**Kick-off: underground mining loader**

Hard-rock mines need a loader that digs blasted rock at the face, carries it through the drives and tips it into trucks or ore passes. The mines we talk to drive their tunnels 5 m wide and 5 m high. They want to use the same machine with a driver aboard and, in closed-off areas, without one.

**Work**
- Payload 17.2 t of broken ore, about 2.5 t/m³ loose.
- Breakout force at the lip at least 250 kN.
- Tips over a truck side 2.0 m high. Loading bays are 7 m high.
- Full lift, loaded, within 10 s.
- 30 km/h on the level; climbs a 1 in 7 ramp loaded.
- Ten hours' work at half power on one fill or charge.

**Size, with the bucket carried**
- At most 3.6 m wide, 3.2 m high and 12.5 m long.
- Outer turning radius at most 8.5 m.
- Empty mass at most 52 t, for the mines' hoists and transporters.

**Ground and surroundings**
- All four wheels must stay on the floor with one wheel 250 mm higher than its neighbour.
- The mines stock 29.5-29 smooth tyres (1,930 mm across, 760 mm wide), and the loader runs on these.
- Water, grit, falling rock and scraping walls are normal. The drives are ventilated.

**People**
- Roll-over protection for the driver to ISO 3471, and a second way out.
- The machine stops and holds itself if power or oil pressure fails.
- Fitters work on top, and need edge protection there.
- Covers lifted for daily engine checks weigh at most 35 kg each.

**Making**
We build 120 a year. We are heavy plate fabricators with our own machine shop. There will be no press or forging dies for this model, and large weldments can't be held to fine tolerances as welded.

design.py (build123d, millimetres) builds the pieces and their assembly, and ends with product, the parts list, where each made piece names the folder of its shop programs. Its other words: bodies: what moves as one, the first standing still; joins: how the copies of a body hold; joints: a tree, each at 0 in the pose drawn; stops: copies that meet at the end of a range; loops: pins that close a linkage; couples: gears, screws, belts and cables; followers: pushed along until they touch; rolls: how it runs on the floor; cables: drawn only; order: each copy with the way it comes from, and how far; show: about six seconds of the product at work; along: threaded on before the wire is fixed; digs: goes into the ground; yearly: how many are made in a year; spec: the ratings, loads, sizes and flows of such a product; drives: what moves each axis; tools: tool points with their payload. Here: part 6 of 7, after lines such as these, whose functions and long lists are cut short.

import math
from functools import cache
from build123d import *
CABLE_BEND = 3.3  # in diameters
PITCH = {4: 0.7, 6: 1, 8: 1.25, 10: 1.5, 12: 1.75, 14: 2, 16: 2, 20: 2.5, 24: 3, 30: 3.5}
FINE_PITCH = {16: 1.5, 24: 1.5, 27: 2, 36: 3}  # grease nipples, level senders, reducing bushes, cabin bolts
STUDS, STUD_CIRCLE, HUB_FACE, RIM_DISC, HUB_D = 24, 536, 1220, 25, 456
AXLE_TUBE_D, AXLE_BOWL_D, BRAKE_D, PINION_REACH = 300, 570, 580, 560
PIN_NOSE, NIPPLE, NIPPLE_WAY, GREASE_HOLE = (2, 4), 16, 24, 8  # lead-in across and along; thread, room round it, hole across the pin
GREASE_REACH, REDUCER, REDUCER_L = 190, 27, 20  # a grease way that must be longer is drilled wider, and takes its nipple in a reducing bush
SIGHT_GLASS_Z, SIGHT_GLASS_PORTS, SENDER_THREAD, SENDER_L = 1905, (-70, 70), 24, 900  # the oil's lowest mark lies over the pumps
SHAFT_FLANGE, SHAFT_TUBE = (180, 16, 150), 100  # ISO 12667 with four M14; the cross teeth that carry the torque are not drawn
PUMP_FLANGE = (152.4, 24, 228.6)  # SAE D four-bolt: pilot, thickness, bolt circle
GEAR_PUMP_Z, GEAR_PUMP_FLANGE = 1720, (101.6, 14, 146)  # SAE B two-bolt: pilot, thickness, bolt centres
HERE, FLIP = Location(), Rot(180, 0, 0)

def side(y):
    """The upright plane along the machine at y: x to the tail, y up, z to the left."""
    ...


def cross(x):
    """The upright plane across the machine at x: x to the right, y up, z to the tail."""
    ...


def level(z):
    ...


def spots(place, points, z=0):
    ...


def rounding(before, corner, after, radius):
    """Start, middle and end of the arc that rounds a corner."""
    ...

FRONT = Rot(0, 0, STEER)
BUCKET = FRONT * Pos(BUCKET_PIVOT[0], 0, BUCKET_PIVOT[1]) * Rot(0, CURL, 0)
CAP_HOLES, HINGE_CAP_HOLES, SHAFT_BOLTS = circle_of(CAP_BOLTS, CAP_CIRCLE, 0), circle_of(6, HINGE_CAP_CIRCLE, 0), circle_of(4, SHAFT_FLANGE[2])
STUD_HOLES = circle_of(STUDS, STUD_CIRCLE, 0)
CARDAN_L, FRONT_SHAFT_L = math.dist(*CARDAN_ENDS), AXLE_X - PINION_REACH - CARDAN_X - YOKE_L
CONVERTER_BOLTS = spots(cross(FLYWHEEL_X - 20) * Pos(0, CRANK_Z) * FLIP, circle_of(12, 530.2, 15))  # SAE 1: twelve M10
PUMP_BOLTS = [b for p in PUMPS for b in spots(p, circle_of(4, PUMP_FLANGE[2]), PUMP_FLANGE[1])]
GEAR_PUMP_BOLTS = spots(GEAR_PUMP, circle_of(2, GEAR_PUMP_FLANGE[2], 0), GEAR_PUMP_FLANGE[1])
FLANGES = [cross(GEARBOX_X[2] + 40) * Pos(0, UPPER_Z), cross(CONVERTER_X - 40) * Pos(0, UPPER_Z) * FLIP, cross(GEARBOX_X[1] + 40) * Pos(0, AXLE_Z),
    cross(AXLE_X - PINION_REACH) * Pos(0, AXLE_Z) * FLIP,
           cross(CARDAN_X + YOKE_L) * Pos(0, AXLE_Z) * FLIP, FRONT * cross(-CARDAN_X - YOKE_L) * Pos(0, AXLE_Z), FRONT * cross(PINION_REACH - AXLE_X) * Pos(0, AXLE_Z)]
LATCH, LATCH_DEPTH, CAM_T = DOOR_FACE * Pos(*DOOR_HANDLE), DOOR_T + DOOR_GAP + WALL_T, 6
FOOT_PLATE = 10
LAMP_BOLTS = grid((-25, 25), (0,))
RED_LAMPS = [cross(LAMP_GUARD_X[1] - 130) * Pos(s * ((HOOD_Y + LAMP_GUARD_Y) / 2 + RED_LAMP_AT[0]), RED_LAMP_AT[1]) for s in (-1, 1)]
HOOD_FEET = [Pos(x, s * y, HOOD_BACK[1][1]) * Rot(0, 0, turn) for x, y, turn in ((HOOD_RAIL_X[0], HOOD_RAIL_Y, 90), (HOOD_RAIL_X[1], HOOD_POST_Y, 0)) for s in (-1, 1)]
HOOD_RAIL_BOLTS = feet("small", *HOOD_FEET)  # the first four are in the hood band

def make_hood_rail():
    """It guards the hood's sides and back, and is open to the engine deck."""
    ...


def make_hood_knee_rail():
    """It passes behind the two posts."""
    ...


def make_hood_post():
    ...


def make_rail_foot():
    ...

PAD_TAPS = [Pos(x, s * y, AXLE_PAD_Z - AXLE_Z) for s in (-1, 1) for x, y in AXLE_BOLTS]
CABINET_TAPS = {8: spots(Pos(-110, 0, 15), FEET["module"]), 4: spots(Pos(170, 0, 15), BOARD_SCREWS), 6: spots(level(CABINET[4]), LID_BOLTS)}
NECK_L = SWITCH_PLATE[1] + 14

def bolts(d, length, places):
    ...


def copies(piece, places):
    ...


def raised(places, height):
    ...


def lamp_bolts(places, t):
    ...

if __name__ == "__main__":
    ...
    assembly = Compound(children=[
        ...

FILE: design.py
        *bolts(8, 25, lamp_bolts(RED_LAMPS, 10)),  # Bolt M8x25
        # Hood rail, welded
        HERE * make_hood_rail(),  # Hood rail-1
        HERE * make_hood_knee_rail(),  # Hood knee rail-1
        *copies(make_hood_post(), raised(HOOD_FEET[2:], FOOT_PLATE)),  # Hood post
        *copies(make_rail_foot(), HOOD_FEET),  # Rail foot
        # It is bolted on the hood
        *bolts(12, 25, HOOD_RAIL_BOLTS),  # Bolt M12x25
    ])


# ======== Product

def run(piece, first, last=None):
    return [f"{piece}-{k}" for k in range(first, (last or first) + 1)]


def made(material, finish, *names):
    return {name: {"folder": name.lower().replace(" ", "_"), "material": material, "finish": finish} for name in names}


def unit(name, finish, material="mild steel S235", **parts):
    """A bought unit: each part with its kilograms, or with these and its threads."""
    entry = lambda kg, threads=None: {"bought": name, "material": material, "finish": finish, "grams": round(1000 * kg)} | ({"threads": threads} if threads else {})
    return {part.replace("_", " "): entry(*value) if isinstance(value, tuple) else entry(value) for part, value in parts.items()}


def point(place, *at):
    return [round(v, 3) for v in (place * Pos(*at)).position]


def way(place, *direction):
    return [round(v, 6) for v in (place * Pos(*direction)).position - place.position]


def threads(places, d, depth, start=0, male=False, pitches=PITCH):
    return [{"male": male, "d": d, "pitch": pitches[d], "from": point(p, 0, 0, -start), "to": point(p, 0, 0, -depth)} for p in places]


def flange_threads(*faces):
    return [t for f in faces for t in threads(spots(f, SHAFT_BOLTS), 14, SHAFT_FLANGE[1] + 4)]


def hinge(name, on, moves, place, **more):
    return {"name": name, "type": "hinge", "on": on, "moves": moves, "at": point(place, 0, 0, 0), "axis": way(place, 0, 0, 1), **more}


def slide(name, on, moves, place, **more):
    return {"name": name, "type": "slide", "on": on, "moves": moves, "at": point(place, 0, 0, 0), "axis": way(place, 1, 0, 0), **more}


def loop(a, b, place):
    return {"between": [a, b], "at": point(place, 0, 0, 0), "axis": way(place, 0, 0, 1)}


def ram(name, on, barrel):
    """A cylinder's two joints: its barrel swivels on the base pin, and its rod slides."""
    return [hinge(f"{name} swivel", on, f"{name} barrel", barrel), slide(f"{name} stroke", f"{name} barrel", f"{name} rod", barrel)]


def geared(follows, drive, ratio, *between):
    return {"follows": follows, "drive": drive, "ratio": ratio, "between": list(between), "unit": True}


def pivot(at):
    """A cross pin of the linkage; a positive turn lifts what lies ahead of it."""
    return FRONT * side(0) * Pos(*at) * FLIP


def joins(kind, to, *names):
    return [[name, to, kind] for name in names]


def welds(to, *names):
    return joins("weld", to, *names)

def put(names, *moves):
    """A step of the order; its moves are directions with their travels, from the place outward."""
    legs = list(zip(moves[::2], moves[1::2]))
    ways = {"from": legs[0][0], "travel": legs[0][1]} if len(legs) == 1 else {"path": [[v * travel for v in direction] for direction, travel in legs]} if legs else {}
    return {"put": [names] if isinstance(names, str) else names} | ways


def bends(frame, radius, corners):
    """Points and directions along straight runs with rounded corners."""
    points = [(frame * Pos(*c)).position for c in corners]
    marks = [(points[0], points[1] - points[0])]
    for before, corner, after in zip(points, points[1:], points[2:]):
        start, _, end = rounding(before, corner, after, radius)
        marks += [(start, corner - before), (end, after - corner)]
    marks.append((points[-1], points[-1] - points[-2]))
    return [([round(v, 1) for v in p], [round(v, 4) for v in d.normalized()]) for k, (p, d) in enumerate(marks) if not k or (p - marks[k - 1][0]).length > 1]


def cable(d, finish, *stretches):
    """Each stretch is a body, the frame of its sizes, and its corners; between two stretches the cable hangs free."""
    return {"d": d, "finish": finish, "through": [[body, *mark] for body, frame, *corners in stretches for mark in bends(frame, CABLE_BEND * d, corners)]}


def directions(frame):
    """Ahead, astern, left, right, up and down."""
    return [way(frame, *d) for d in ((-1, 0, 0), (1, 0, 0), (0, -1, 0), (0, 1, 0), (0, 0, 1), (0, 0, -1))]


def out_of(place, sense=1):
    return way(place, 0, 0, sense)


AHEAD, ASTERN, LEFT, RIGHT, UP, DOWN = directions(HERE)
F_AHEAD, F_ASTERN, F_LEFT, F_RIGHT = directions(FRONT)[:4]
B_AHEAD, B_ASTERN, _, _, B_UP, B_DOWN = directions(BUCKET)


S355, WEAR, PIN_STEEL = "structural steel S355", "wear steel 450 HB", "alloy steel 42CrMo4"
ORANGE, WHITE, YELLOW, GREY, DARK, BLACK = "#f2501a paint", "#ecebe8 paint", "#e9d84a paint", "#66686a paint", "#3d434b paint", "#1b1c1e paint"
AXLE = "rigid axle, bevel and planetary reducer 24:1, limited-slip differential, spring-applied wet brakes"
RAM = "hydraulic cylinder {}, 350 bar, sealed bushed eyes, load-holding valve, built-in position transducer"
LIFT_RAM = RAM.format("180/110 x 1220") + ", 24 V suspension valve between piston and load-holding valve"
STEERING_RAM = "hydraulic cylinder 125/70 x 625, 200 bar, ball-bushed eyes, built-in position transducer"
BOLTS = ((4, 25), (6, 16), (8, 16), (8, 20), (8, 25), (10, 16), (10, 20), (10, 25), (10, 30), (10, 35), (12, 20), (12, 25), (12, 30), (12, 35), (12, 40), (14, 35), (16, 45),
    (16, 55), (20, 50), (20, 150), (24, 100))
NECK = {"male": False, "d": 22, "pitch": 1.5, "from": [0, 0, 0], "to": [0, 0, -16]}
WHEEL_NAMES = ("front left", "front right", "rear left", "rear right")

PIECES = {
    **made(WEAR, ORANGE, "Bucket shell", "Pocket roof", "Bucket side", "Side doubler", "Back doubler", "Side cutter", "Pin ring", "Lip plate", "Wear bar", "Cross strip",
        "Floor strip", "Edge strip", "Short strip",
           "Left pocket strip", "Right pocket strip"),
    **made("cast steel", ORANGE, "Centre segment", "Left segment", "Right segment", "Left corner shroud", "Right corner shroud", "Heel shroud"),
    **made(S355, ORANGE, "Outer lug", "Inner lug", "Link lug", "Dump stop", "Top beam", "Rocker guard", "Main boss", "Tapped main boss", "Tower boss", "Inner boss",
        "Cylinder boss", "Tapped cylinder boss", "Link boss", "Tapped link boss",
           "Head boss", "Tapped head boss", "Rocker boss", "Boom hub", "Rocker hub", "Link eye", "Cross tube", "Rod lug", "Link bar", "Lamp hoop", "Lamp plate",
           "Boom arm", "Rocker cheek", "Pin guard", "Scanner stand", "Lock lug", "Top fork plate", "Cabin bracket", "Switch plate", "Baffle",
           "Diaphragm", "Seat rib", "Tube collar", "Backing bar", "Lug tube", "Hinge boss", "Tapped hinge boss", "Tank flange", "Tank cover", "Housing ear", "Bar end",
           "Deck edge",
           "Outer plate", "Inner plate", "Back plate", "Front belly", "Front web", "Axle pad", "Tongue", "Hinge seat", "Steering stop", "Front lug", "Left mudguard",
           "Right mudguard", "Guard gusset",
           "Tower shelf", "Lamp housing", "Lamp cheek", "Lamp back", "Left rail", "Right rail", "Fork plate", "Fork web", "Bulkhead", "Rear belly", "Engine belly",
           "Support beam", "Axle support", "Thrust web", "Axle stop", "Mount bracket", "Rear lug",
           "Wheel arch", "Arch flange", "Left panel", "Right panel", "Housing end", "Side pan", "Bumper", "Tail floor", "Tail deck", "Small hatch", "Service door",
           "Deck bar", "Short deck bar", "Front cover", "Middle cover",
           "Engine cover", "Gearbox cover", "Hood", "Hood band", "Tail grille", "Lamp guard", "Lamp gusset", "Battery cover", "Battery end", "Fuel tank", "Fuel tank end",
           "Oil tank", "Oil tank floor", "Oil tank lid", "Pump pad",
           "Base wall", "Base back", "Base floor", "Base top", "Base hatch", "Cabin pedestal", "Lifting eye", "Cleat"),
    **made(S355, WHITE, "Cabin floor", "Cabin wall", "Cabin cladding", "Corner cladding", "Roof cap",
        "Cabin back", "Cabin inner wall", "Cabin post", "Cabin roof", "Door", "Window frame", "Door stop",
        "Foot box", "Foot box roof", "Cabin sill", "Shelf post", "Roof beam"),
    **made(S355, YELLOW, "Step", "Step rail", "Step tread", "Ladder rail", "Ladder rung", "Rail hoop", "Knee rail", "Rail shaft", "Rail bracket", "Rail saddle",
        "Corner strip",
        "Foot strip", "Latch bracket", "Rail quadrant", "Rail stop", "Lock bar", "Boom prop", "Hood rail", "Hood knee rail", "Hood post", "Rail foot"),
    **made(S355, GREY, "Tail band", "Side band"),
    **made(S355, BLACK, "Grille", "Door gutter", "Gutter end"),
    **made(S355, "zinc steel", "Main keeper", "Cylinder keeper", "Steering keeper", "Pin cap", "Hinge cap", "Hinge spacer", "Hinge keeper"),
    **made(PIN_STEEL, "steel", "Hinge pin", "Main pin", "Base pin", "Rod pin", "Link pin", "Head pin", "Steering pin", "Boom pin", "Rocker shaft"),
    **made("phosphor bronze", "bronze", "Main bush", "Trunnion bush", "Thrust washer"),
    **made(PIN_STEEL, "steel", "Link bush", "Rocker bush"),
    **made("rubber NR", "black rubber", "Left flap", "Right flap", "Arch rubber", "Cabin skirt"),
    **made("rubber EPDM", "black rubber", "Window gasket"),
    **made("FR4", "green plastic", "Relay board"),
    **{f"Bolt M{d}x{length}": {"bought": f"ISO4017 M{d}x{length}"} for d, length in BOLTS},
    "Wheel nut": {"bought": "ISO4032 M24", "finish": DARK},
    **unit("hexagon bolt M30 x 120, grade 10.9", "zinc steel", Bolt_M30x120=(0.93, threads([HERE], 30, 120, male=True))),
    **unit("hexagon bolt M36 x 3 x 160, grade 10.9", "zinc steel", Bolt_M36x160=(1.7, threads([HERE], 36, 160, male=True, pitches=FINE_PITCH))),
    **unit("cone grease nipple M16 x 1.5, head to DIN 71412", "zinc steel", Grease_nipple=(0.025, threads([HERE], NIPPLE, 8, male=True, pitches=FINE_PITCH))),
    **unit("flush reducing bush M27 x 2 to M16 x 1.5, 20 long", "zinc steel",
        Reducing_bush=(0.06, [t for d in (REDUCER, NIPPLE) for t in threads([level(REDUCER_L)], d, REDUCER_L, male=d == REDUCER, pitches=FINE_PITCH)])),
    **unit("pin seal 120 x 140 x 7", "black rubber", "rubber NBR", Main_seal=0.05),
    **unit("pin seal 160 x 180 x 7", "black rubber", "rubber NBR", Rocker_seal=0.07),
    **unit("lip seal 260 x 290 x 12", "black rubber", "rubber NBR", Trunnion_seal=0.3),
    **unit("push-in plug for a 273 x 25 tube", "black rubber", "rubber NR", Guard_plug=0.9),
    **unit("clevis pin 60 x 120, hardened and tempered", "zinc steel", PIN_STEEL, Lock_pin=3.1),
    **unit("linch pin 11 x 75", "zinc steel", Linch_pin=0.1),
    **unit("shoulder screw ISO 7379, 20 x 25, M16", "blackened steel", PIN_STEEL, Shoulder_screw=(0.17, threads([HERE], 16, 22, male=True))),
    **unit("weld-on spring bolt 20 with knob, 22 stroke", "zinc steel", Latch_barrel=0.25, Latch_bolt=0.45),
    **unit("wheel: slick tyre 29.5-29 L5S on a five-piece rim 25.00/3.5", "#2b2c2f rubber", "rubber NR", Tyre=1180),
    **unit("wheel: slick tyre 29.5-29 L5S on a five-piece rim 25.00/3.5", DARK, Rim=410),
    **unit(AXLE, DARK, Front_axle=(1480, threads(PAD_TAPS, 30, 70)), Rear_axle=1500,
        Wheel_hub=(390, threads(spots(level(HUB_FACE + RIM_DISC + 32), STUD_HOLES), 24, 40, male=True))),
    **unit(AXLE, "steel", Axle_pinion=(28, flange_threads(cross(-PINION_REACH) * FLIP)), Differential=150, Half_shaft=37, Planet_wheel=9, Hub_bearing_cone=8,
        Hub_bearing_cup=7, Friction_discs=35, Brake_plates=50, Brake_piston=32),
    **unit("diesel engine, six cylinders, 12.8 l, 310 kW at 2100 rpm, 2000 Nm, SAE 1 housing, 24 V starter, 150 A alternator, lagged manifold, turbocharger and exhaust pipe",
        "#47584a paint",
        Engine=(1130, threads(CONVERTER_BOLTS, 10, 45, 20)), Crankshaft=190),
    **unit("lock-up torque converter with offset gearbox 1:1, two SAE D pump pads and one SAE B", GREY,
        Converter=(260, threads(PUMP_BOLTS, 20, PUMP_FLANGE[1] + 38, PUMP_FLANGE[1]) + threads(GEAR_PUMP_BOLTS, 12, GEAR_PUMP_FLANGE[1] + 28, GEAR_PUMP_FLANGE[1])),
        Converter_wheel=110, Converter_output=(45, flange_threads(FLANGES[1]))),
    **unit("powershift drop gearbox, four speeds each way, 5.8:1 in first, 24 V shift valves", GREY, Gearbox=720, Gearbox_input=(300, flange_threads(FLANGES[0])),
        Gearbox_output=(110, flange_threads(FLANGES[2], FLANGES[4]))),
    **unit("cardan shaft 1490 long with length compensation, cross-toothed flanges 180", BLACK, Upper_shaft=40, Upper_slip_yoke=14),
    **unit("short cardan shaft 295 long with length compensation, cross-toothed flanges 180", BLACK, Rear_shaft=14, Rear_slip_yoke=11),
    **unit("cardan shaft 925 long with carrier bearing, cross-toothed flanges 180", BLACK, Front_shaft=(38, flange_threads(level(FRONT_SHAFT_L))), Carrier_bearing=18),
    **unit("cardan slip shaft, 600 between its universal joints, cross-toothed flanges 180", BLACK, Flange_yoke=6, Cardan_cross=3, Slip_sleeve=18, Slip_shaft=15),
    **unit(LIFT_RAM, ORANGE, Lift_barrel=165),
    **unit(LIFT_RAM, "chrome", Lift_rod=135),
    **unit(RAM.format("220/120 x 550"), ORANGE, Tilt_barrel=155),
    **unit(RAM.format("220/120 x 550"), "chrome", Tilt_rod=150),
    **unit(STEERING_RAM, ORANGE, Steering_barrel=52),
    **unit(STEERING_RAM, "chrome", Steering_rod=36),
    **unit("spherical plain bearing GE 120 ES 2RS, 120 x 180 x 85", "steel", "bearing steel 100Cr6", Hinge_bearing_inner=4.2, Hinge_bearing_outer=3.9),
    **unit("spigot rubber of a two-piece engine mount, 110 x 50", "black rubber", "rubber NR", Rubber_mount=0.6),
    **unit("rebound rubber of a two-piece engine mount, 100 x 28", "black rubber", "rubber NR", Rebound_rubber=0.25),
    **unit("spacer tube 32 x 105 with snubbing washer 110 x 8", "zinc steel", Mount_sleeve=0.9),
    **unit("spigot rubber of a two-piece roll-over cabin mount, 120 x 40", "black rubber", "rubber NR", Cabin_mount=0.45),
    **unit("rebound rubber of a two-piece roll-over cabin mount, 110 x 28", "black rubber", "rubber NR", Cabin_rebound_rubber=0.2),
    **unit("spacer tube 70 x 95 with snubbing washer 120 x 15", "zinc steel", "alloy steel 42CrMo4", Cabin_sleeve=3.2),
    **unit("load-sensing axial piston pump, 140 cm3, 350 bar, SAE D", BLACK, Piston_pump=60),
    **unit("tandem gear pump, 32 and 16 cm3, 210 bar, SAE B", BLACK, Gear_pump=17),
    **unit("brake charging valve 130 to 160 bar with relief, drain cock, pressure switch and two checked 3.5 l diaphragm accumulators of 250 bar", BLACK, Brake_charger=34),
    **unit("brake release pump 24 V 800 W, 2 l/min at 130 bar, with contactor, relief valve and hand lever socket", BLACK, Release_pump=11),
    **unit("main control valve, four sections, 450 l/min, 350 bar, relief valves, 24 V pilots", BLACK, Main_valve=90),
    **unit("steering valve with priority spool, load-sense shuttle and 200 bar work-port relief, 300 l/min, 350 bar, 24 V pilots", BLACK, Steering_valve=18),
    **unit("two-circuit brake valve, 24 V, released when live", BLACK, Brake_valve=14),
    **unit("bladder accumulator 10 l, 420 bar, with clamps and safety block: 380 bar relief, shut-off and drain cock", "#1f4aa0 paint", Accumulator=52),
    **unit("hydraulic filter 10 micron with bracket", BLACK, Oil_filter=12),
    **unit("two-stage air cleaner with side cover and saddles", BLACK, Air_cleaner=28),
    **unit("catalytic exhaust purifier and silencer, lagged", "stainless steel", "stainless steel 304", Exhaust_purifier=110),
    **unit("cooler pack for water, charge air and oil, with fan, 28 cm3 fan motor and 24 V proportional relief valve that fails to full speed", BLACK,
        "aluminium 6061-T6", Cooler_pack=330, Cooling_fan=14),
    **unit("weld-in filler neck 80 with breather cap", BLACK, Filler=1.2),
    **unit("flat gasket 720 x 280 x 3 with 18 holes", "black rubber", "rubber NBR", Tank_gasket=0.3),
    **unit("weld-pad oil level gauge, 140 between its ports", BLACK, Level_gauge=1.9),
    **unit("weld-pad oil level gauge, 140 between its ports", "clear", "glass", Gauge_glass=0.08),
    **unit("level sender 900 long, M24 x 1.5, 24 V", "stainless steel", "stainless steel 304",
        Level_sender=(0.7, threads([HERE], SENDER_THREAD, 14, male=True, pitches=FINE_PITCH))),
    **unit("flanged suction strainer 125 micron with bypass, 400 l/min", "stainless steel", "stainless steel 304", Suction_strainer=2.4),
    **unit("horn 24 V 36 W, 112 dB", BLACK, Horn=0.6),
    **unit("reversing alarm 24 V 12 W, 107 dB", "black plastic", "PA6-GF30", Reversing_alarm=0.5),
    **unit("amber LED beacon 24 V 15 W", "#ffa000 plastic", "PC", Beacon=0.5),
    **unit("red LED tail and brake lamp 24 V 4 W", "red plastic", "PC", Tail_lamp=(0.15, threads(spots(FLIP, LAMP_BOLTS), 8, 22))),
    **unit("powder fire extinguisher 6 kg in its bracket", "#c0281e paint", Extinguisher=11),
    **unit("weld-on suction elbow 3 inch with shut-off flap", BLACK, Suction_valve=5.5),
    **unit("weld-on socket for a hose end, 42 bore", BLACK, Large_socket=0.55),
    **unit("weld-on socket for a hose end, 20 bore", BLACK, Small_socket=0.2),
    **unit("weld-on ball valve, 20 bore", BLACK, Tank_cock=0.7),
    **unit("central greasing pump 24 V, 4 l, seven outlets", GREY, Grease_pump=12),
    **unit("progressive grease divider, five outlets", "zinc steel", Grease_divider=1.5),
    **unit("lead battery 12 V 180 Ah with hold-down", "black plastic", "PP", Battery=47),
    **unit("steel enclosure IP66, 600 x 450 x 150", GREY, Cabinet=(32, [t for d, places in CABINET_TAPS.items() for t in threads(places, d, 20 if d == 6 else 15)]),
        Cabinet_lid=6),
    **unit("spacer sleeve 4.3 x 8 x 12", "white plastic", "PA6", Board_spacer=0.001),
    **unit("sealed CAN control module 24 V", "black plastic", "PA6-GF30", Control_module=0.9),
    **unit("door limit switch with sprung plunger, 2 contacts, 24 V", "black plastic", "PA6-GF30", Door_switch=0.25, Door_plunger=0.01),
    **unit("laser scanner 190 degrees, 24 V 20 W", DARK, "aluminium A380", Laser_scanner=3.7),
    **unit("wireless link with aerial and inertial unit, 24 V", "black plastic", "ASA", Aerial=0.5),
    **unit("LED work lamp 24 V 28 W", BLACK, "aluminium A380", Lamp=(1.1, threads(spots(FLIP, LAMP_BOLTS), 8, 25))),
    **unit("LED work lamp 24 V 28 W", "white plastic", "PC", Lamp_lens=0.1),
    **unit("emergency stop head 22 mm, 40 across", "red plastic", "PA6", Stop_button=(0.04, [NECK | {"male": True, "to": [0, 0, -NECK_L]}])),
    **unit("contact block with fixing nut, 2 NC, 24 V 6 A", "black plastic", "PA6", Contact_block=(0.04, [NECK])),
    **unit("lockable main switch handle 22 mm", "red plastic", "PA6", Main_switch=(0.05, [NECK | {"male": True, "to": [0, 0, -NECK_L]}])),
    **unit("battery isolator block with fixing nut, 24 V 250 A", "black plastic", "PA6", Isolator_block=(0.4, [NECK])),
    **unit("bolt-down fuse 400 A 32 V in a covered holder", "black plastic", "PA6-GF30", Main_fuse=0.35),
    **unit("bolt-down fuse 30 A 32 V in a covered holder", "black plastic", "PA6-GF30", Board_fuse=0.3),
    **unit("bolt-down fuse 50 A 32 V in a covered holder", "black plastic", "PA6-GF30", Conditioner_fuse=0.3),
    **unit("slow bolt-down fuse 50 A 32 V in a covered holder", "black plastic", "PA6-GF30", Pump_fuse=0.3),
    **unit("cabin air conditioner and pressuriser with fresh-air filter, 24 V 900 W", WHITE, Air_conditioner=35),
    **unit("push-in sealing gland for a 44 hole and a 16 lead", "black rubber", "rubber EPDM", Large_gland=0.028),
    **unit("push-in sealing gland for a 44 hole and a 10 lead", "black rubber", "rubber EPDM", Medium_gland=0.03),
    **unit("push-in sealing gland for a 44 hole and an 8 lead", "black rubber", "rubber EPDM", Small_gland=0.03),
    **unit("open grommet for a 44 hole", "black rubber", "rubber EPDM", Edge_grommet=0.02),
    **unit("sealing plug for a 70 hole and three 8 leads", "black rubber", "rubber EPDM", Floor_grommet=0.15),
    **unit("air-sprung seat with lap belt and two joysticks, 100 stroke, 40 height adjustment, 100 slide", "black plastic", Seat=65),
    **unit("brake and throttle pedals, electric", "black plastic", Pedals=5),
    **unit("console with 7 inch display, switches, reset button and emergency stop, 24 V", "black plastic", "PC-ABS", Console=3),
    **unit("laminated glass 8, door", "clear", "glass", Door_glass=5.6),
    **unit("laminated glass 8, corner", "clear", "glass", Slot_glass=1.9),
    **unit("laminated glass 8, rear", "clear", "glass", Back_glass=4.5),
    **unit("escape window: toughened glass 8 in a gasket with rip cord", "clear", "glass", Inner_glass=6.1),
    **unit("escape window: toughened glass 8 in a gasket with rip cord", "black rubber", "rubber EPDM", Escape_gasket=0.7),
    **unit("self-adhesive hollow D seal 14 x 6 of EPDM sponge, 4.3 m", "black rubber", "foam", Door_seal=0.12),
    **unit("hinge 20 x 90 with one leaf to weld and one to bolt", ORANGE, Grille_hinge=0.75),
    **unit("wing screw M10 x 22", BLACK, Grille_latch=(0.15, threads([HERE], 10, 22, male=True))),
    **unit("parallel-arm wiper with motor, 24 V 40 W", WHITE, Wiper_motor=2.1),
    **unit("parallel-arm wiper with motor, 24 V 40 W", BLACK, Wiper_arm=0.2, Wiper_blade=0.3),
    **unit("weld-on bullet hinge 25 x 150 with pads", WHITE, Hinge_post=0.9, Hinge_sleeve=0.6),
    **unit("quarter-turn door latch with handle", WHITE, Latch_dish=0.6),
    **unit("quarter-turn door latch with handle", DARK, Latch_handle=(0.5, threads([level(-LATCH_DEPTH - CAM_T) * FLIP], 8, 24, 1))),
    **unit("ramped latch cam 145 with inside grip, square 12", "zinc steel", Latch_cam=0.25),
}

BODIES = {
    "rear": ["Left rail-1"],
    "front": ["Back plate-1", "Front belly-1", *run("Inner plate", 1, 2), "Front web-1", *run("Inner boss", 1, 2), *run("Cylinder boss", 1, 3),
        *run("Tapped cylinder boss", 1, 3), *run("Outer plate", 1, 2), *run("Tower boss", 1, 2), *run("Axle pad", 1, 2), *run("Tongue", 1, 2), *run("Hinge seat", 1, 2),
        "Diaphragm-1", *run("Seat rib", 1, 2), *run("Lifting eye", 3, 4), "Horn-1", *run("Bolt M8x20", 20, 21),
        *run("Steering stop", 1, 2), *run("Front lug", 1, 4), "Left mudguard-1", "Right mudguard-1", *run("Guard gusset", 1, 4), "Tower shelf-1", "Scanner stand-1",
        "Lock lug-3", "Lamp housing-1", "Lamp cheek-1", "Lamp back-1", *run("Hinge bearing outer", 1, 2), *run("Hinge cap", 1, 2), *run("Bolt M12x30", 1, 12),
        "Carrier bearing-1", *run("Bolt M16x55", 1, 4), "Front axle-1", *run("Hub bearing cone", 1, 4), *run("Brake plates", 1, 2), *run("Brake piston", 1, 2),
        *run("Bolt M30x120", 1, 8), *run("Steering pin", 3, 4), *run("Steering keeper", 3, 4), *run("Bolt M12x35", 9, 16), *run("Bolt M12x35", 35, 60),
        *run("Bolt M10x30", 5, 8), *run("Grease nipple", 7, 13), "Main valve-1", *run("Bolt M16x45", 1, 4), *run("Accumulator", 1, 2), "Control module-2",
        "Grease divider-1", *run("Bolt M8x25", 1, 6), *run("Edge grommet", 1, 2), "Laser scanner-2", *run("Bolt M10x25", 1, 2), *run("Bolt M10x25", 15, 26), "Lamp-1",
        "Lamp lens-1", *run("Base pin", 1, 3), *run("Cylinder keeper", 1, 3), *run("Boom pin", 1, 2), *run("Pin cap", 1, 2), *run("Bolt M12x40", 1, 24), "Left flap-1",
        "Right flap-1", *run("Reducing bush", 1, 2)],
    "front shaft": ["Front shaft-1", "Axle pinion-1", *run("Bolt M14x35", 1, 4), *run("Bolt M14x35", 25, 28), "Flange yoke-2"],
    "front left half shaft": ["Half shaft-1"],
    "front right half shaft": ["Differential-1"],
    "front left wheel": ["Wheel hub-1", *run("Planet wheel", 1, 3), *run("Hub bearing cup", 1, 2), "Friction discs-1", "Rim-1", "Tyre-1", *run("Wheel nut", 1, 24)],
    "front right wheel": ["Wheel hub-2", *run("Planet wheel", 4, 6), *run("Hub bearing cup", 3, 4), "Friction discs-2", "Rim-2", "Tyre-2", *run("Wheel nut", 25, 48)],
    "rear axle": ["Rear axle-1", *run("Hub bearing cone", 5, 8), *run("Brake plates", 3, 4), *run("Brake piston", 3, 4)],
    "output shaft": ["Axle pinion-2", "Gearbox output-1", "Rear shaft-1", "Rear slip yoke-1", "Flange yoke-1", *run("Bolt M14x35", 13, 24)],
    "rear left half shaft": ["Differential-2"],
    "rear right half shaft": ["Half shaft-2"],
    "rear left wheel": ["Wheel hub-3", *run("Planet wheel", 7, 9), *run("Hub bearing cup", 5, 6), "Friction discs-3", "Rim-3", "Tyre-3", *run("Wheel nut", 49, 72)],
    "rear right wheel": ["Wheel hub-4", *run("Planet wheel", 10, 12), *run("Hub bearing cup", 7, 8), "Friction discs-4", "Rim-4", "Tyre-4", *run("Wheel nut", 73, 96)],
    "left steering barrel": ["Steering barrel-1"],
    "right steering barrel": ["Steering barrel-2"],
    "left steering rod": ["Steering rod-1"],
    "right steering rod": ["Steering rod-2"],
    "input shaft": ["Gearbox input-1", "Converter output-1", "Upper shaft-1", "Upper slip yoke-1", *run("Bolt M14x35", 5, 12)],
    "crankshaft": ["Crankshaft-1", "Converter wheel-1"],
    "rear cross": ["Cardan cross-1"],
    "front cross": ["Cardan cross-2"],
    "slip sleeve": ["Slip sleeve-1"],
    "slip shaft": ["Slip shaft-1"],
    "fan": ["Cooling fan-1"],
    "left lift barrel": ["Lift barrel-1"],
    "right lift barrel": ["Lift barrel-2"],
    "left lift rod": ["Lift rod-1"],
    "right lift rod": ["Lift rod-2"],
    "tilt barrel": ["Tilt barrel-1"],
    "tilt rod": ["Tilt rod-1"],
    "boom": ["Cross tube-1", *run("Tube collar", 1, 2), *run("Boom arm", 1, 2), *run("Boom hub", 1, 4), *run("Rocker boss", 1, 2), *run("Rod lug", 1, 4), "Lamp hoop-1",
        "Lamp plate-1",
        *run("Main bush", 1, 4), *run("Main seal", 1, 8), *run("Lamp", 2, 5), *run("Lamp lens", 2, 5), *run("Bolt M8x25", 7, 14), *run("Rod pin", 1, 2),
        *run("Cylinder keeper", 4, 5), *run("Bolt M12x35", 61, 72), *run("Grease nipple", 14, 15), "Rocker shaft-1", *run("Pin cap", 3, 4), *run("Bolt M12x40", 25, 48)],
    "rocker": ["Rocker hub-1", *run("Rocker cheek", 1, 2), "Head boss-1", "Tapped head boss-1", "Link boss-1", "Tapped link boss-1", *run("Rocker bush", 1, 2),
        *run("Rocker seal", 1, 2), *run("Grease nipple", 16, 17), "Grease nipple-21", "Head pin-1", "Cylinder keeper-6", *run("Bolt M12x35", 73, 78),
        *run("Bolt M12x35", 85, 86), "Link pin-2", "Main keeper-4", *run("Bolt M16x45", 17, 20)],
    "bucket": ["Bucket shell-1", "Lip plate-1", "Pocket roof-1", *run("Link lug", 1, 2), "Link boss-2", "Tapped link boss-2", *run("Inner lug", 1, 2),
        *run("Main boss", 1, 2), *run("Dump stop", 1, 2), *run("Outer lug", 1, 2), *run("Tapped main boss", 1, 2), *run("Pin guard", 1, 2), *run("Top beam", 1, 2),
        *run("Bucket side", 1, 2), "Rocker guard-1", "Cross strip-1", "Wear bar-1", *run("Short strip", 1, 2), "Left pocket strip-1", "Right pocket strip-1",
        *run("Floor strip", 1, 4), *run("Edge strip", 1, 2), *run("Side doubler", 1, 2), *run("Back doubler", 1, 2), *run("Pin ring", 1, 2), *run("Side cutter", 1, 2),
        "Centre segment-1", *run("Left segment", 1, 3), *run("Right segment", 1, 3), "Left corner shroud-1", "Right corner shroud-1", *run("Heel shroud", 1, 12),
        "Backing bar-1", "Lug tube-1", "Link pin-1", *run("Main keeper", 1, 3), *run("Bolt M16x45", 5, 16), *run("Bolt M12x35", 79, 84), *run("Grease nipple", 18, 20),
        *run("Main pin", 1, 2),
        *run("Guard plug", 1, 2)],
    "link": ["Link bar-1", *run("Link eye", 1, 2), *run("Link bush", 1, 2), *run("Main seal", 9, 12)],
    "door": ["Door-1", "Window frame-1", "Door stop-1", *run("Hinge sleeve", 1, 2), "Latch dish-1", *run("Bolt M6x16", 5, 6), *run("Bolt M8x16", 5, 7), "Door glass-1",
        "Window gasket-1", "Wiper motor-1", *run("Bolt M8x20", 18, 19)],
    "door handle": ["Latch handle-1", "Latch cam-1", "Bolt M8x20-17"],
    "wiper arm": ["Wiper arm-1"],
    "wiper guide": ["Wiper arm-2"],
    "wiper blade": ["Wiper blade-1"],
    "door switch": ["Door plunger-1"],
    "left deck rail": ["Rail shaft-1", "Rail hoop-1", "Knee rail-1", *run("Rail quadrant", 1, 2), *run("Shoulder screw", 1, 2)],
    "right deck rail": ["Rail shaft-2", "Rail hoop-2", "Knee rail-2", *run("Rail quadrant", 3, 4), *run("Shoulder screw", 3, 4)],
    "left rail latch": ["Latch bolt-1"],
    "right rail latch": ["Latch bolt-2"],
}

JOINS = [
    *welds("Left rail-1", *run("Fork plate", 1, 3), "Top fork plate-1", *run("Fork web", 1, 2), "Bulkhead-1", "Rear belly-1", "Engine belly-1", *run("Support beam", 1, 2),
           "Rear lug-1", "Rear lug-3", "Thrust web-1", "Thrust web-3", "Axle stop-1", "Mount bracket-1", "Mount bracket-3", "Mount bracket-5", "Mount bracket-7",
           "Cabin bracket-1", "Lifting eye-1", "Wheel arch-1", "Side pan-1", "Tail floor-1", "Bumper-1", "Housing end-1", "Tail deck-1", "Base floor-1", "Base wall-1",
           "Base back-1",
           "Base top-1"),
    *welds("Fork plate-1", "Fork web-1", "Rear belly-1", "Right rail-1", "Hinge boss-1"),
    *welds("Fork plate-2", "Fork web-1", "Right rail-1", "Tapped hinge boss-1"),
    *welds("Fork plate-3", "Fork web-2", "Bulkhead-1", "Right rail-1", "Hinge boss-2"),
    *welds("Top fork plate-1", "Fork web-2", "Right rail-1", "Tapped hinge boss-2"),
    *welds("Fork web-1", "Right rail-1"),
    *welds("Fork web-2", "Right rail-1"),
    *welds("Bulkhead-1", "Right rail-1"),
    *welds("Rear belly-1", "Right rail-1"),
    *welds("Engine belly-1", "Right rail-1"),
    *welds("Support beam-1", "Right rail-1", *run("Thrust web", 1, 2)),
    *welds("Support beam-2", "Right rail-1", *run("Thrust web", 3, 4)),
    *welds("Right rail-1", "Rear lug-2", "Rear lug-4", "Thrust web-2", "Thrust web-4", "Axle stop-2", "Mount bracket-2", "Mount bracket-4", "Mount bracket-6",
           "Mount bracket-8", "Lifting eye-2", *run("Suction valve", 1, 2), *run("Large socket", 1, 2), *run("Small socket", 1, 5), "Tank cock-1", "Wheel arch-2",
           "Side pan-2",
           "Tail floor-1", "Bumper-1", "Fuel tank-1", *run("Fuel tank end", 1, 2), "Housing end-2", "Tail deck-1", "Oil tank floor-1", "Oil tank-1", "Oil tank lid-1"),
    *welds("Wheel arch-1", "Arch flange-1", "Side pan-1", "Left panel-1", "Rail bracket-1"),
    *welds("Wheel arch-2", "Arch flange-2", "Side pan-2", "Right panel-1", "Rail bracket-2"),
    *welds("Side pan-1", "Tail floor-1", "Housing end-1"),
    *welds("Side pan-2", "Tail floor-1", "Housing end-2"),
    *welds("Tail floor-1", "Bumper-1"),
    *welds("Bumper-1", "Tail deck-1", "Tail band-1", *run("Corner strip", 1, 2)),
    *welds("Fuel tank-1", *run("Fuel tank end", 1, 2), "Filler-1", "Tank cock-2", "Tank flange-1"),
    *welds("Housing end-1", "Left panel-1", "Tail deck-1", "Ladder rail-1", "Ladder rung-1"),
    *welds("Housing end-2", "Right panel-1", "Tail deck-1"),
    *welds("Left panel-1", "Switch plate-1", "Tail deck-1", "Side band-1", "Housing ear-1", "Step tread-1"),
    *welds("Right panel-1", "Tail deck-1", "Side band-2", "Housing ear-2", "Step tread-2"),
    *welds("Tail deck-1", *run("Cleat", 1, 3)),
    *welds("Side band-1", "Step tread-3"),
    *welds("Side band-2", "Step tread-4"),
    *welds("Ladder rail-1", "Ladder rung-1"),
    *welds("Oil tank floor-1", "Oil tank-1", "Tank cock-3"),
    *welds("Oil tank-1", "Oil tank lid-1", "Cleat-4", "Tank flange-2", "Level gauge-1"),
    *welds("Oil tank lid-1", "Pump pad-1", "Filler-2", *run("Lock lug", 1, 2)),
    *welds("Base floor-1", "Base wall-1", "Base back-1", *run("Cabin pedestal", 1, 2)),
    *welds("Base wall-1", "Base back-1", "Base top-1"),
    *welds("Base back-1", "Base top-1"),
    *welds("Base top-1", *run("Cabin pedestal", 1, 2)),
    *welds("Back plate-1", "Front belly-1", *run("Inner plate", 1, 2), *run("Outer plate", 1, 2), *run("Tongue", 1, 2), *run("Steering stop", 1, 2),
           *run("Front lug", 1, 4), "Tower shelf-1", "Lock lug-3"),
    *welds("Front belly-1", *run("Inner plate", 1, 2), "Front web-1", *run("Outer plate", 1, 2)),
    *welds("Inner plate-1", "Front web-1", "Inner boss-1", "Cylinder boss-1", "Tapped cylinder boss-1", "Tower shelf-1"),
    *welds("Inner plate-2", "Front web-1", "Inner boss-2", *run("Cylinder boss", 2, 3), "Tower shelf-1"),
    *welds("Outer plate-1", "Tapped cylinder boss-2", "Tower boss-1", "Axle pad-2", "Left mudguard-1", "Guard gusset-2", "Guard gusset-4", "Tower shelf-1", "Lifting eye-3"),
    *welds("Outer plate-2", "Tapped cylinder boss-3", "Tower boss-2", "Axle pad-1", "Right mudguard-1", "Guard gusset-1", "Guard gusset-3", "Tower shelf-1", "Lifting eye-4"),
    *welds("Tongue-1", "Hinge seat-1"),
    *welds("Diaphragm-1", "Front belly-1", *run("Outer plate", 1, 2)),
    *welds("Seat rib-1", "Outer plate-2", "Axle pad-1"),
    *welds("Seat rib-2", "Outer plate-1", "Axle pad-2"),
    *welds("Tongue-2", "Hinge seat-2"),
    *welds("Left mudguard-1", "Guard gusset-2", "Guard gusset-4"),
    *welds("Right mudguard-1", "Guard gusset-1", "Guard gusset-3"),
    *welds("Tower shelf-1", "Scanner stand-1", "Lamp housing-1", "Lamp cheek-1", "Lamp back-1"),
    *welds("Lamp housing-1", "Lamp cheek-1", "Lamp back-1"),
    *welds("Lamp cheek-1", "Lamp back-1"),
    *welds("Cross tube-1", *run("Boom arm", 1, 2), *run("Tube collar", 1, 2)),
    *welds("Boom arm-1", "Tube collar-1", "Boom hub-1", "Boom hub-3", "Rocker boss-1", "Rod lug-1", "Rod lug-3", "Lamp hoop-1"),
    *welds("Boom arm-2", "Tube collar-2", "Boom hub-2", "Boom hub-4", "Rocker boss-2", "Rod lug-2", "Rod lug-4", "Lamp hoop-1"),
    *welds("Lamp hoop-1", "Lamp plate-1"),
    *welds("Rocker hub-1", *run("Rocker cheek", 1, 2)),
    *welds("Rocker cheek-1", "Tapped head boss-1", "Tapped link boss-1"),
    *welds("Rocker cheek-2", "Head boss-1", "Link boss-1"),
    *welds("Bucket shell-1", "Lip plate-1", "Pocket roof-1", *run("Outer lug", 1, 2), *run("Top beam", 1, 2), *run("Bucket side", 1, 2), "Cross strip-1",
           *run("Short strip", 1, 2), "Left pocket strip-1", "Right pocket strip-1", *run("Floor strip", 1, 4), *run("Edge strip", 1, 2)),
    *welds("Lip plate-1", *run("Bucket side", 1, 2), "Cross strip-1", "Wear bar-1", "Centre segment-1", *run("Left segment", 1, 3), *run("Right segment", 1, 3),
           "Left corner shroud-1", "Right corner shroud-1"),
    *welds("Pocket roof-1", *run("Link lug", 1, 2), *run("Inner lug", 1, 2), *run("Dump stop", 1, 2), *run("Outer lug", 1, 2)),
    *welds("Link lug-1", "Tapped link boss-2"),
    *welds("Link lug-2", "Link boss-2"),
    *welds("Backing bar-1", "Pocket roof-1", "Bucket shell-1"),
    *welds("Lug tube-1", *run("Link lug", 1, 2), *run("Inner lug", 1, 2), *run("Outer lug", 1, 2)),
    *welds("Inner lug-1", "Main boss-1"),
    *welds("Inner lug-2", "Main boss-2"),
    *welds("Outer lug-1", "Tapped main boss-1", "Pin guard-1", "Left pocket strip-1"),
    *welds("Outer lug-2", "Tapped main boss-2", "Pin guard-2", "Right pocket strip-1"),
    *welds("Top beam-1", "Bucket side-1", "Rocker guard-1"),
    *welds("Top beam-2", "Bucket side-2", "Rocker guard-1"),
    *welds("Bucket side-1", "Cross strip-1", "Edge strip-1", "Side doubler-1", "Back doubler-1", "Pin ring-1"),
    *welds("Bucket side-2", "Cross strip-1", "Edge strip-2", "Side doubler-2", "Back doubler-2", "Pin ring-2"),
    *welds("Cross strip-1", *run("Short strip", 1, 2), "Left pocket strip-1", "Right pocket strip-1", *run("Floor strip", 1, 4), *run("Edge strip", 1, 2)),
    *welds("Edge strip-1", *run("Heel shroud", 7, 12)),
    *welds("Edge strip-2", *run("Heel shroud", 1, 6)),
    *welds("Side doubler-1", "Side cutter-1"),
    *welds("Side doubler-2", "Side cutter-2"),
    *welds("Link bar-1", *run("Link eye", 1, 2)),
    *welds("Hood-1", "Hood band-1", "Tail grille-1", "Baffle-1", *run("Switch plate", 2, 3), *run("Lamp guard", 1, 2), *run("Lamp gusset", 1, 2)),
    *welds("Lamp guard-1", "Lamp gusset-1"),
    *welds("Lamp guard-2", "Lamp gusset-2"),
    *welds("Deck bar-1", *run("Bar end", 1, 2)),
    *welds("Deck bar-2", *run("Bar end", 3, 4), *run("Rail saddle", 1, 2)),
    *welds("Deck bar-3", *run("Bar end", 5, 6), *run("Latch bracket", 1, 2)),
    *welds("Rail bracket-1", "Rail stop-1"),
    *welds("Rail bracket-2", "Rail stop-2"),
    *welds("Latch bracket-1", "Rail stop-3", "Latch barrel-1"),
    *welds("Latch bracket-2", "Rail stop-4", "Latch barrel-2"),
    *welds("Battery cover-1", *run("Battery end", 1, 2), "Foot strip-1"),
    *welds("Rail shaft-1", "Rail hoop-1", *run("Rail quadrant", 1, 2)),
    *welds("Rail hoop-1", "Knee rail-1"),
    *welds("Rail shaft-2", "Rail hoop-2", *run("Rail quadrant", 3, 4)),
    *welds("Rail hoop-2", "Knee rail-2"),
    *welds("Hood rail-1", "Hood knee rail-1", *run("Hood post", 1, 2), *run("Rail foot", 1, 2)),
    *welds("Hood knee rail-1", *run("Hood post", 1, 2)),
    *welds("Hood post-1", "Rail foot-3"),
    *welds("Hood post-2", "Rail foot-4"),
    *welds("Grille-1", *run("Grille hinge", 1, 2)),
    *welds("Cabin floor-1", "Cabin wall-1", *run("Cabin post", 1, 2), "Cabin back-1", "Cabin inner wall-1", "Foot box-1"),
    *welds("Cabin wall-1", *run("Cabin post", 1, 2), "Cabin back-1", "Cabin inner wall-1", "Cabin cladding-1", "Corner cladding-1",
           "Cabin roof-1", "Door gutter-1", "Gutter end-1", *run("Hinge post", 1, 2)),
    *welds("Cabin post-1", "Roof beam-1", "Cabin roof-1"),
    *welds("Cabin post-2", "Roof beam-2", "Cabin roof-1"),
    *welds("Cabin back-1", "Cabin inner wall-1", "Cabin roof-1"),
    *welds("Cabin inner wall-1", "Foot box-1", "Foot box roof-1", "Cabin sill-1", *run("Shelf post", 1, 2), *run("Roof beam", 1, 2), "Cabin roof-1"),
    *welds("Foot box-1", "Foot box roof-1"),
    *welds("Shelf post-1", "Cabin roof-1"),
    *welds("Shelf post-2", "Cabin roof-1"),
    *welds("Roof beam-1", "Cabin roof-1"),
    *welds("Roof beam-2", "Cabin roof-1"),
    *welds("Cabin cladding-1", "Cabin roof-1"),
    *welds("Cabin roof-1", "Corner cladding-1", "Roof cap-1", "Door gutter-1", "Gutter end-1"),
    *welds("Step-1", "Step rail-1"),
    *welds("Door-1", "Window frame-1", "Door stop-1", *run("Hinge sleeve", 1, 2)),
    *joins("press", "Hinge seat-1", "Hinge bearing outer-1"), *joins("press", "Hinge seat-2", "Hinge bearing outer-2"),
    *joins("press", "Tower shelf-1", *run("Edge grommet", 1, 2)), *joins("press", "Axle support-1", "Trunnion bush-1", "Trunnion seal-1"),
    *joins("press", "Axle support-2", "Trunnion bush-2", "Trunnion seal-2"),
    *joins("press", "Cabinet-1", "Large gland-1", *run("Medium gland", 1, 2), *run("Small gland", 1, 6)),
    *joins("press", "Boom hub-1", "Main bush-1", *run("Main seal", 1, 2)), *joins("press", "Boom hub-2", "Main bush-2", *run("Main seal", 3, 4)),
    *joins("press", "Boom hub-3", "Main bush-3", *run("Main seal", 5, 6)), *joins("press", "Boom hub-4", "Main bush-4", *run("Main seal", 7, 8)),
    *joins("press", "Rocker hub-1", *run("Rocker bush", 1, 2), *run("Rocker seal", 1, 2)), *joins("press", "Pin guard-1", "Guard plug-1"),
    *joins("press", "Pin guard-2", "Guard plug-2"), *joins("press", "Link eye-1", "Link bush-1", *run("Main seal", 9, 10)),
    *joins("press", "Link eye-2", "Link bush-2", *run("Main seal", 11, 12)), *joins("press", "Hood-1", *run("Edge grommet", 3, 4)),
    *joins("press", "Baffle-1", *run("Edge grommet", 7, 10)), *joins("press", "Gearbox cover-1", *run("Edge grommet", 5, 6)),
    *joins("press", "Cabin floor-1", "Floor grommet-1"), *joins("press", "Cabin inner wall-1", "Escape gasket-1"),
    *joins("glue", "Cabin wall-1", "Slot glass-1", "Door seal-1"), *joins("glue", "Cabin back-1", "Back glass-1"),
    *joins("glue", "Door-1", "Door glass-1", "Window gasket-1"),
    *joins("rests", "Lock lug-1", "Lock pin-1"), *joins("rests", "Lock lug-2", "Lock pin-2"), *joins("rests", "Lock pin-1", "Linch pin-1", *run("Lock bar", 1, 2)),
    *joins("rests", "Lock pin-2", "Linch pin-2", *run("Lock bar", 1, 2)),
]

ORDER = [
    put("Left rail-1"), put(run("Fork plate", 1, 3), UP, 1650), put("Top fork plate-1", UP, 100), put(run("Fork web", 1, 2), RIGHT, 1050), put("Bulkhead-1", RIGHT, 1050),
    put("Rear belly-1", UP, 1650), put("Engine belly-1", UP, 1500), put(run("Support beam", 1, 2), UP, 900), put("Right rail-1", UP, 1650),
    put(run("Hinge boss", 1, 2), UP, 1650), put(run("Tapped hinge boss", 1, 2), UP, 67, LEFT, 700), put(run("Rear lug", 1, 4), UP, 1300),
    put(run("Thrust web", 1, 4), ASTERN, 4250), put(run("Axle stop", 1, 2), LEFT, 1150), put(run("Mount bracket", 1, 8), UP, 1200), put("Cabin bracket-1", UP, 100),
    put(run("Suction valve", 1, 2), LEFT, 10, UP, 650), put("Large socket-2", LEFT, 35, AHEAD, 650), put("Large socket-1", UP, 350),
    put("Small socket-2", LEFT, 35, AHEAD, 600), put(["Small socket-1", *run("Small socket", 3, 5)], UP, 650), put("Tank cock-1", UP, 1300),
    put(run("Wheel arch", 1, 2), UP, 1550), put(run("Arch flange", 1, 2), UP, 450), put(run("Side pan", 1, 2), UP, 1600), put("Tail floor-1", LEFT, 2800),
    put("Bumper-1", UP, 1450), put("Fuel tank-1", UP, 1450), put("Fuel tank end-1", AHEAD, 10, UP, 1450), put("Fuel tank end-2", ASTERN, 10, UP, 1450),
    put("Filler-1", UP, 550), put("Tank flange-1", UP, 550),
    put("Tank cock-2", RIGHT, 600), put(run("Housing end", 1, 2), UP, 1600), put("Left panel-1", F_LEFT, 350),
    put("Right panel-1", RIGHT, 100, F_ASTERN, 850), put("Switch plate-1", AHEAD, 200, LEFT, 50), put("Tail deck-1", UP, 1100), put("Tail band-1", UP, 1250),
    put(run("Side band", 1, 2), UP, 1250), put(run("Housing ear", 1, 2), UP, 450), put(run("Lifting eye", 1, 2), UP, 200),
    put(run("Cleat", 1, 3), UP, 1100),
    put("Ladder rail-1", UP, 800), put("Ladder rung-1", LEFT, 300), put(run("Rail bracket", 1, 2), UP, 50), put(run("Rail stop", 1, 2), UP, 200),
    put("Step tread-1", LEFT, 50), put("Step tread-2", RIGHT, 50),
    put("Step tread-3", LEFT, 50), put("Step tread-4", RIGHT, 50), put("Corner strip-1", DOWN, 500), put("Corner strip-2", DOWN, 500), put("Oil tank floor-1", UP, 1400),
    put("Oil tank-1", UP, 1350), put("Oil tank lid-1", UP, 300), put("Pump pad-1", UP, 300), put("Filler-2", UP, 300), put("Tank cock-3", DOWN, 550),
    put("Tank flange-2", RIGHT, 100), put(["Level gauge-1", "Gauge glass-1"], RIGHT, 100),
    put(run("Lock lug", 1, 2), UP, 300), put("Cleat-4", UP, 1150), put("Base floor-1", UP, 1850), put("Base wall-1", UP, 1800), put("Base back-1", UP, 1800),
    put("Base top-1", UP, 1450), put(run("Cabin pedestal", 1, 2), UP, 1800),
    put(run("Suction strainer", 1, 2), RIGHT, 380, AHEAD, 30, RIGHT, 600), put(run("Bolt M10x25", 27, 30), RIGHT, 950), put("Tank gasket-1", UP, 650),
    put("Tank gasket-2", RIGHT, 100), put("Tank cover-1", UP, 650), put("Tank cover-2", RIGHT, 100), put(run("Bolt M10x30", 15, 32), UP, 700),
    put(run("Bolt M10x30", 33, 50), RIGHT, 100), put(run("Level sender", 1, 2), UP, 1600), put("Brake charger-1", LEFT, 15, UP, 1750),
    put("Release pump-1", LEFT, 15, UP, 1750),
    put(run("Bolt M12x35", 87, 94), LEFT, 400, UP, 1700),
    {"group": "rear axle", "steps": [
        put(["Rear axle-1", "Axle pinion-2", "Differential-2", "Half shaft-2", *run("Wheel hub", 3, 4), *run("Planet wheel", 7, 12), *run("Hub bearing cone", 5, 8),
             *run("Hub bearing cup", 5, 8), *run("Friction discs", 3, 4), *run("Brake plates", 3, 4), *run("Brake piston", 3, 4)]),
        put("Thrust washer-1", AHEAD, 200), put("Thrust washer-2", ASTERN, 150), put("Axle support-1", AHEAD, 200), put("Axle support-2", ASTERN, 150),
        put("Trunnion bush-1", AHEAD, 200), put("Trunnion bush-2", ASTERN, 150), put("Trunnion seal-1", AHEAD, 100), put("Trunnion seal-2", ASTERN, 50),
        put(run("Grease nipple", 1, 2), UP, 100)]},
    put("@rear axle", DOWN, 850), put(run("Bolt M24x100", 1, 8), UP, 1150), put(["Steering barrel-1", "Steering rod-1"], AHEAD, 1500),
    put(["Steering barrel-2", "Steering rod-2"], F_AHEAD, 1550), put(run("Steering pin", 1, 2), UP, 145, AHEAD, 1600),
    put(run("Steering keeper", 1, 2), UP, 5, AHEAD, 1600), put("Bolt M12x35-1", UP, 1400), put(run("Bolt M12x35", 2, 8), UP, 50, AHEAD, 1600),
    put(["Bolt M10x30-1", *run("Bolt M10x30", 3, 4)], UP, 1400), put("Bolt M10x30-2", UP, 45, AHEAD, 1550), put(run("Grease nipple", 3, 4), UP, 1400),
    {"group": "front frame", "steps": [
        put("Back plate-1"), put("Front belly-1", UP, 1900), put(run("Inner plate", 1, 2), UP, 1900), put("Front web-1", UP, 2000),
        put(run("Inner boss", 1, 2), F_LEFT, 900), put(run("Cylinder boss", 1, 3), F_LEFT, 1000), put("Tapped cylinder boss-1", F_LEFT, 550),
        put(run("Outer plate", 1, 2), UP, 2000), put("Tapped cylinder boss-2", F_LEFT, 600), put("Tapped cylinder boss-3", F_RIGHT, 200), put("Tower boss-1", F_LEFT, 450),
        put("Tower boss-2", F_RIGHT, 350), put("Axle pad-1", F_RIGHT, 250), put("Axle pad-2", F_LEFT, 250),
        put("Diaphragm-1", F_AHEAD, 1100), put("Seat rib-1", F_RIGHT, 250), put("Seat rib-2", F_LEFT, 250), put(run("Tongue", 1, 2), UP, 1950),
        put(run("Hinge seat", 1, 2), UP, 1950),
        put(run("Steering stop", 1, 2), F_LEFT, 1700), put(run("Front lug", 1, 4), F_LEFT, 1750), put("Left mudguard-1", F_LEFT, 500),
        put("Right mudguard-1", F_RIGHT, 600), put(run("Guard gusset", 1, 4), UP, 1700), put("Tower shelf-1", UP, 150), put("Scanner stand-1", UP, 150),
        put(run("Lifting eye", 3, 4), UP, 550), put("Lock lug-3", RIGHT, 800), put("Lamp housing-1", UP, 200), put("Lamp cheek-1", ASTERN, 900),
        put("Lamp back-1", F_ASTERN, 750),
        put(["Hinge bearing outer-1", "Hinge bearing inner-1"], UP, 72, B_UP, 450), put(["Hinge bearing outer-2", "Hinge bearing inner-2"], UP, 750),
        put(run("Hinge cap", 1, 2), B_UP, 550), put(run("Bolt M12x30", 1, 12), UP, 45, F_LEFT, 1300), put("Hinge spacer-1", B_UP, 450),
        put("Hinge spacer-2", UP, 650), put(["Front shaft-1", "Carrier bearing-1"], F_ASTERN, 1600),
        put(run("Bolt M16x55", 1, 4), F_ASTERN, 800),
        put(["Front axle-1", "Axle pinion-1", "Differential-1", "Half shaft-1", *run("Wheel hub", 1, 2), *run("Planet wheel", 1, 6), *run("Hub bearing cone", 1, 4),
             *run("Hub bearing cup", 1, 4), *run("Friction discs", 1, 2), *run("Brake plates", 1, 2), *run("Brake piston", 1, 2)], F_AHEAD, 1350),
        put("Bolt M30x120-1", UP, 145, F_RIGHT, 900), put(run("Bolt M30x120", 2, 8), UP, 145, F_AHEAD, 1150), put(run("Bolt M14x35", 1, 2), F_ASTERN, 150, UP, 1600),
        put("Bolt M14x35-3", F_ASTERN, 300, F_LEFT, 35, UP, 1700), put("Bolt M14x35-4", F_ASTERN, 100, RIGHT, 20, ASTERN, 55, UP, 1700)]},
    put("@front frame", F_RIGHT, 1900), put(run("Hinge pin", 1, 2), DOWN, 335, RIGHT, 1550), put(run("Grease nipple", 5, 6), UP, 25, RIGHT, 1450),
    put(run("Hinge keeper", 1, 2), UP, 200, RIGHT, 1550), put(run("Bolt M16x55", 5, 20), UP, 200, RIGHT, 1550),
    put(run("Steering pin", 3, 4), UP, 1800), put(run("Steering keeper", 3, 4), UP, 1650), put(run("Bolt M12x35", 9, 16), UP, 1700),
    put(run("Bolt M10x30", 5, 8), UP, 1700), put(run("Grease nipple", 7, 8), UP, 1700), put([*run("Rubber mount", 1, 2), *run("Rubber mount", 4, 8)], UP, 1650),
    put("Rubber mount-3", UP, 150, RIGHT, 200, UP, 1200), put(["Gearbox-1", "Gearbox input-1", "Gearbox output-1"], UP, 30, ASTERN, 210, UP, 1850),
    {"group": "power pack", "steps": [
        put(["Engine-1", "Crankshaft-1"]), put(["Converter-1", "Converter wheel-1", "Converter output-1"], AHEAD, 100), put(run("Bolt M10x35", 1, 7), AHEAD, 500),
        put(run("Bolt M10x35", 8, 12), AHEAD, 45, UP, 900), put(run("Piston pump", 1, 2), AHEAD, 100), put(run("Bolt M20x50", 1, 8), AHEAD, 400)]},
    put("@power pack", UP, 2000), put(run("Rebound rubber", 1, 8), UP, 500, ASTERN, 220, UP, 1100), put(run("Mount sleeve", 1, 8), UP, 500, ASTERN, 220, UP, 1150),
    put(run("Bolt M20x150", 1, 8), UP, 570, ASTERN, 220, UP, 1150), put(["Upper shaft-1", "Upper slip yoke-1"], UP, 1200),
    put(run("Bolt M14x35", 5, 6), ASTERN, 50, UP, 1100), put("Bolt M14x35-7", ASTERN, 300, B_AHEAD, 1700), put("Bolt M14x35-8", ASTERN, 100, B_UP, 1700),
    put(run("Bolt M14x35", 9, 10), AHEAD, 50, DOWN, 1050), put(run("Bolt M14x35", 11, 12), AHEAD, 50, UP, 1100),

    put("Gear pump-1", AHEAD, 15, UP, 900), put(run("Bolt M12x35", 17, 18), AHEAD, 400, UP, 900),
    put(["Rear shaft-1", "Rear slip yoke-1"], DOWN, 300, ASTERN, 350, DOWN, 350),
    put([*run("Flange yoke", 1, 2), *run("Cardan cross", 1, 2), "Slip sleeve-1", "Slip shaft-1"], UP, 100, F_RIGHT, 1700), put("Bolt M14x35-13", ASTERN, 50, B_UP, 2250),
    put("Bolt M14x35-14", ASTERN, 150, F_LEFT, 350, UP, 1600), put(run("Bolt M14x35", 15, 16), ASTERN, 50, B_ASTERN, 700),
    put(run("Bolt M14x35", 17, 18), AHEAD, 100, B_ASTERN, 700), put("Bolt M14x35-19", AHEAD, 50, LEFT, 350, UP, 1600),
    put("Bolt M14x35-20", AHEAD, 50, RIGHT, 350, UP, 1600), put(run("Bolt M14x35", 21, 22), AHEAD, 50, DOWN, 100, F_RIGHT, 1600),
    put("Bolt M14x35-23", AHEAD, 100, LEFT, 1850), put("Bolt M14x35-24", AHEAD, 50, F_RIGHT, 1450), put("Bolt M14x35-25", F_ASTERN, 50, RIGHT, 1500),
    put("Bolt M14x35-26", F_ASTERN, 50, F_LEFT, 1850), put(run("Bolt M14x35", 27, 28), F_ASTERN, 50, DOWN, 60, RIGHT, 1600),
    {"group": "cabinet", "steps": [
        put("Cabinet-1"), put("Large gland-1", DOWN, 50), put(run("Medium gland", 1, 2), DOWN, 50), put(run("Small gland", 1, 6), DOWN, 50),
        put("Control module-1", LEFT, 150), put(run("Bolt M8x20", 1, 2), LEFT, 150), put(run("Board spacer", 1, 6), LEFT, 150), put("Relay board-1", LEFT, 150),
        put(run("Bolt M4x25", 1, 6), LEFT, 200), put("Cabinet lid-1", UP, 500), put(run("Bolt M6x16", 1, 4), LEFT, 50)]},
    put("@cabinet", UP, 1450), put(run("Bolt M12x35", 19, 22), LEFT, 50, UP, 1400), put("Oil filter-1", RIGHT, 400, UP, 1100), put("Oil filter-2", RIGHT, 50, UP, 1100),
    put("Air cleaner-1", UP, 1000), put("Steering valve-1", AHEAD, 150, F_RIGHT, 1250), put("Brake valve-1", LEFT, 2000),
    put(["Bolt M12x20-1", "Bolt M12x20-4"], AHEAD, 200, RIGHT, 100, UP, 850), put("Bolt M12x20-2", AHEAD, 100, B_DOWN, 1950), put("Bolt M12x20-3", AHEAD, 35, UP, 850),
    put(run("Bolt M12x35", 23, 26), LEFT, 400, UP, 1000), put(run("Bolt M12x35", 27, 34), AHEAD, 200, RIGHT, 1550), put("Exhaust purifier-1", UP, 1500),
    put(["Cooler pack-1", "Cooling fan-1"], UP, 1500), put(run("Bolt M12x25", 1, 8), UP, 1550), put("Battery-1", ASTERN, 1850), put("Battery-2", UP, 1500),
    put("Grease pump-1", UP, 550), put("Laser scanner-1", UP, 1500), put(run("Bolt M10x20", 1, 8), UP, 1500), put("Main switch-1", LEFT, 550),
    put("Isolator block-1", RIGHT, 47, F_AHEAD, 2300), put("Main fuse-1", AHEAD, 200, LEFT, 1000), put("Board fuse-1", RIGHT, 300, UP, 1600),
    put("Conditioner fuse-1", AHEAD, 400, LEFT, 900), put("Bolt M8x20-3", AHEAD, 30, UP, 1350), put(run("Bolt M8x20", 4, 5), AHEAD, 200, UP, 1550),
    put("Bolt M8x20-6", AHEAD, 200, RIGHT, 100, UP, 1550), put(run("Bolt M8x20", 7, 8), AHEAD, 400, LEFT, 900),
    put("Pump fuse-1", AHEAD, 400, UP, 80, LEFT, 900), put(run("Bolt M8x20", 9, 10), AHEAD, 400, UP, 80, LEFT, 900), put("Main valve-1", F_LEFT, 2050),
    put(run("Bolt M16x45", 1, 2), F_ASTERN, 60, F_LEFT, 1700), put(run("Bolt M16x45", 3, 4), F_ASTERN, 60, F_RIGHT, 1450), put(run("Accumulator", 1, 2), UP, 1400),
    put(run("Bolt M12x35", 35, 38), F_LEFT, 1300), put(run("Bolt M12x35", 39, 42), F_RIGHT, 1200), put("Control module-2", F_LEFT, 2000),
    put("Horn-1", F_RIGHT, 1400), put(run("Bolt M8x20", 20, 21), F_ASTERN, 90, F_RIGHT, 1400), put("Reversing alarm-1", UP, 1500), put(run("Bolt M8x20", 22, 23), UP, 1500),
    put("Grease divider-1", F_LEFT, 1900), put(run("Bolt M8x25", 1, 2), F_ASTERN, 6400), put(run("Bolt M8x25", 3, 4), F_ASTERN, 100, UP, 550),
    put(run("Edge grommet", 1, 2), DOWN, 20, F_AHEAD, 2100), put("Laser scanner-2", UP, 100), put(run("Bolt M10x25", 1, 2), UP, 200),
    put(["Lamp-1", "Lamp lens-1"], F_AHEAD, 2100), put(run("Bolt M8x25", 5, 6), F_ASTERN, 6350), put(["Lift barrel-1", "Lift rod-1"], B_AHEAD, 3000),
    put(["Lift barrel-2", "Lift rod-2"], B_AHEAD, 2750), put(["Tilt barrel-1", "Tilt rod-1"], UP, 1100), put(run("Base pin", 1, 3), F_LEFT, 2350),
    put("Cylinder keeper-1", F_LEFT, 1250), put("Cylinder keeper-2", F_RIGHT, 1150), put("Cylinder keeper-3", F_AHEAD, 2300), put(run("Bolt M12x35", 43, 46), F_LEFT, 1250),
    put(run("Bolt M12x35", 47, 50), F_RIGHT, 1150), put(run("Bolt M12x35", 51, 54), F_LEFT, 50, F_AHEAD, 2300), put(run("Bolt M12x35", 55, 56), F_LEFT, 1250),
    put(run("Bolt M12x35", 57, 58), F_RIGHT, 1150), put(run("Bolt M12x35", 59, 60), F_LEFT, 1500), put("Grease nipple-9", F_LEFT, 1250),
    put("Grease nipple-10", F_RIGHT, 1150), put("Grease nipple-11", F_LEFT, 1500),
    {"group": "boom", "steps": [
        put("Cross tube-1"), put("Tube collar-1", F_LEFT, 200), put("Tube collar-2", F_RIGHT, 200), put("Boom arm-1", F_LEFT, 150), put("Boom arm-2", F_RIGHT, 150),
        put(run("Boom hub", 1, 4), F_LEFT, 1600), put(run("Rocker boss", 1, 2), F_LEFT, 1150),
        put(run("Rod lug", 1, 4), UP, 1050), put("Lamp hoop-1", UP, 300), put("Lamp plate-1", F_AHEAD, 2350), put(run("Main bush", 1, 4), F_LEFT, 1600),
        put(["Main seal-2", "Main seal-6"], F_LEFT, 750), put(["Main seal-4", "Main seal-8"], F_RIGHT, 750), put(["Main seal-1", "Main seal-5"], F_RIGHT, 10, UP, 2150),
        put(["Main seal-3", "Main seal-7"], F_LEFT, 10, UP, 2150), put(["Lamp-2", "Lamp lens-2"], F_AHEAD, 2350), put(["Lamp-3", "Lamp lens-3"], F_AHEAD, 2250),
        put(["Lamp-4", "Lamp lens-4"], F_AHEAD, 2200), put(["Lamp-5", "Lamp lens-5"], F_AHEAD, 2100), put(run("Bolt M8x25", 7, 14), F_ASTERN, 950)]},
    put("@boom", F_AHEAD, 60, B_AHEAD, 200, F_AHEAD, 2200), put(run("Boom pin", 1, 2), F_LEFT, 2350), put("Reducing bush-1", F_LEFT, 1050),
    put("Reducing bush-2", F_RIGHT, 1150), put("Grease nipple-12", F_LEFT, 1050),
    put("Grease nipple-13", F_RIGHT, 1150),
    put("Pin cap-1", F_LEFT, 1050), put("Pin cap-2", F_RIGHT, 1150), put(run("Bolt M12x40", 1, 12), F_LEFT, 1050), put(run("Bolt M12x40", 13, 24), F_RIGHT, 1200),
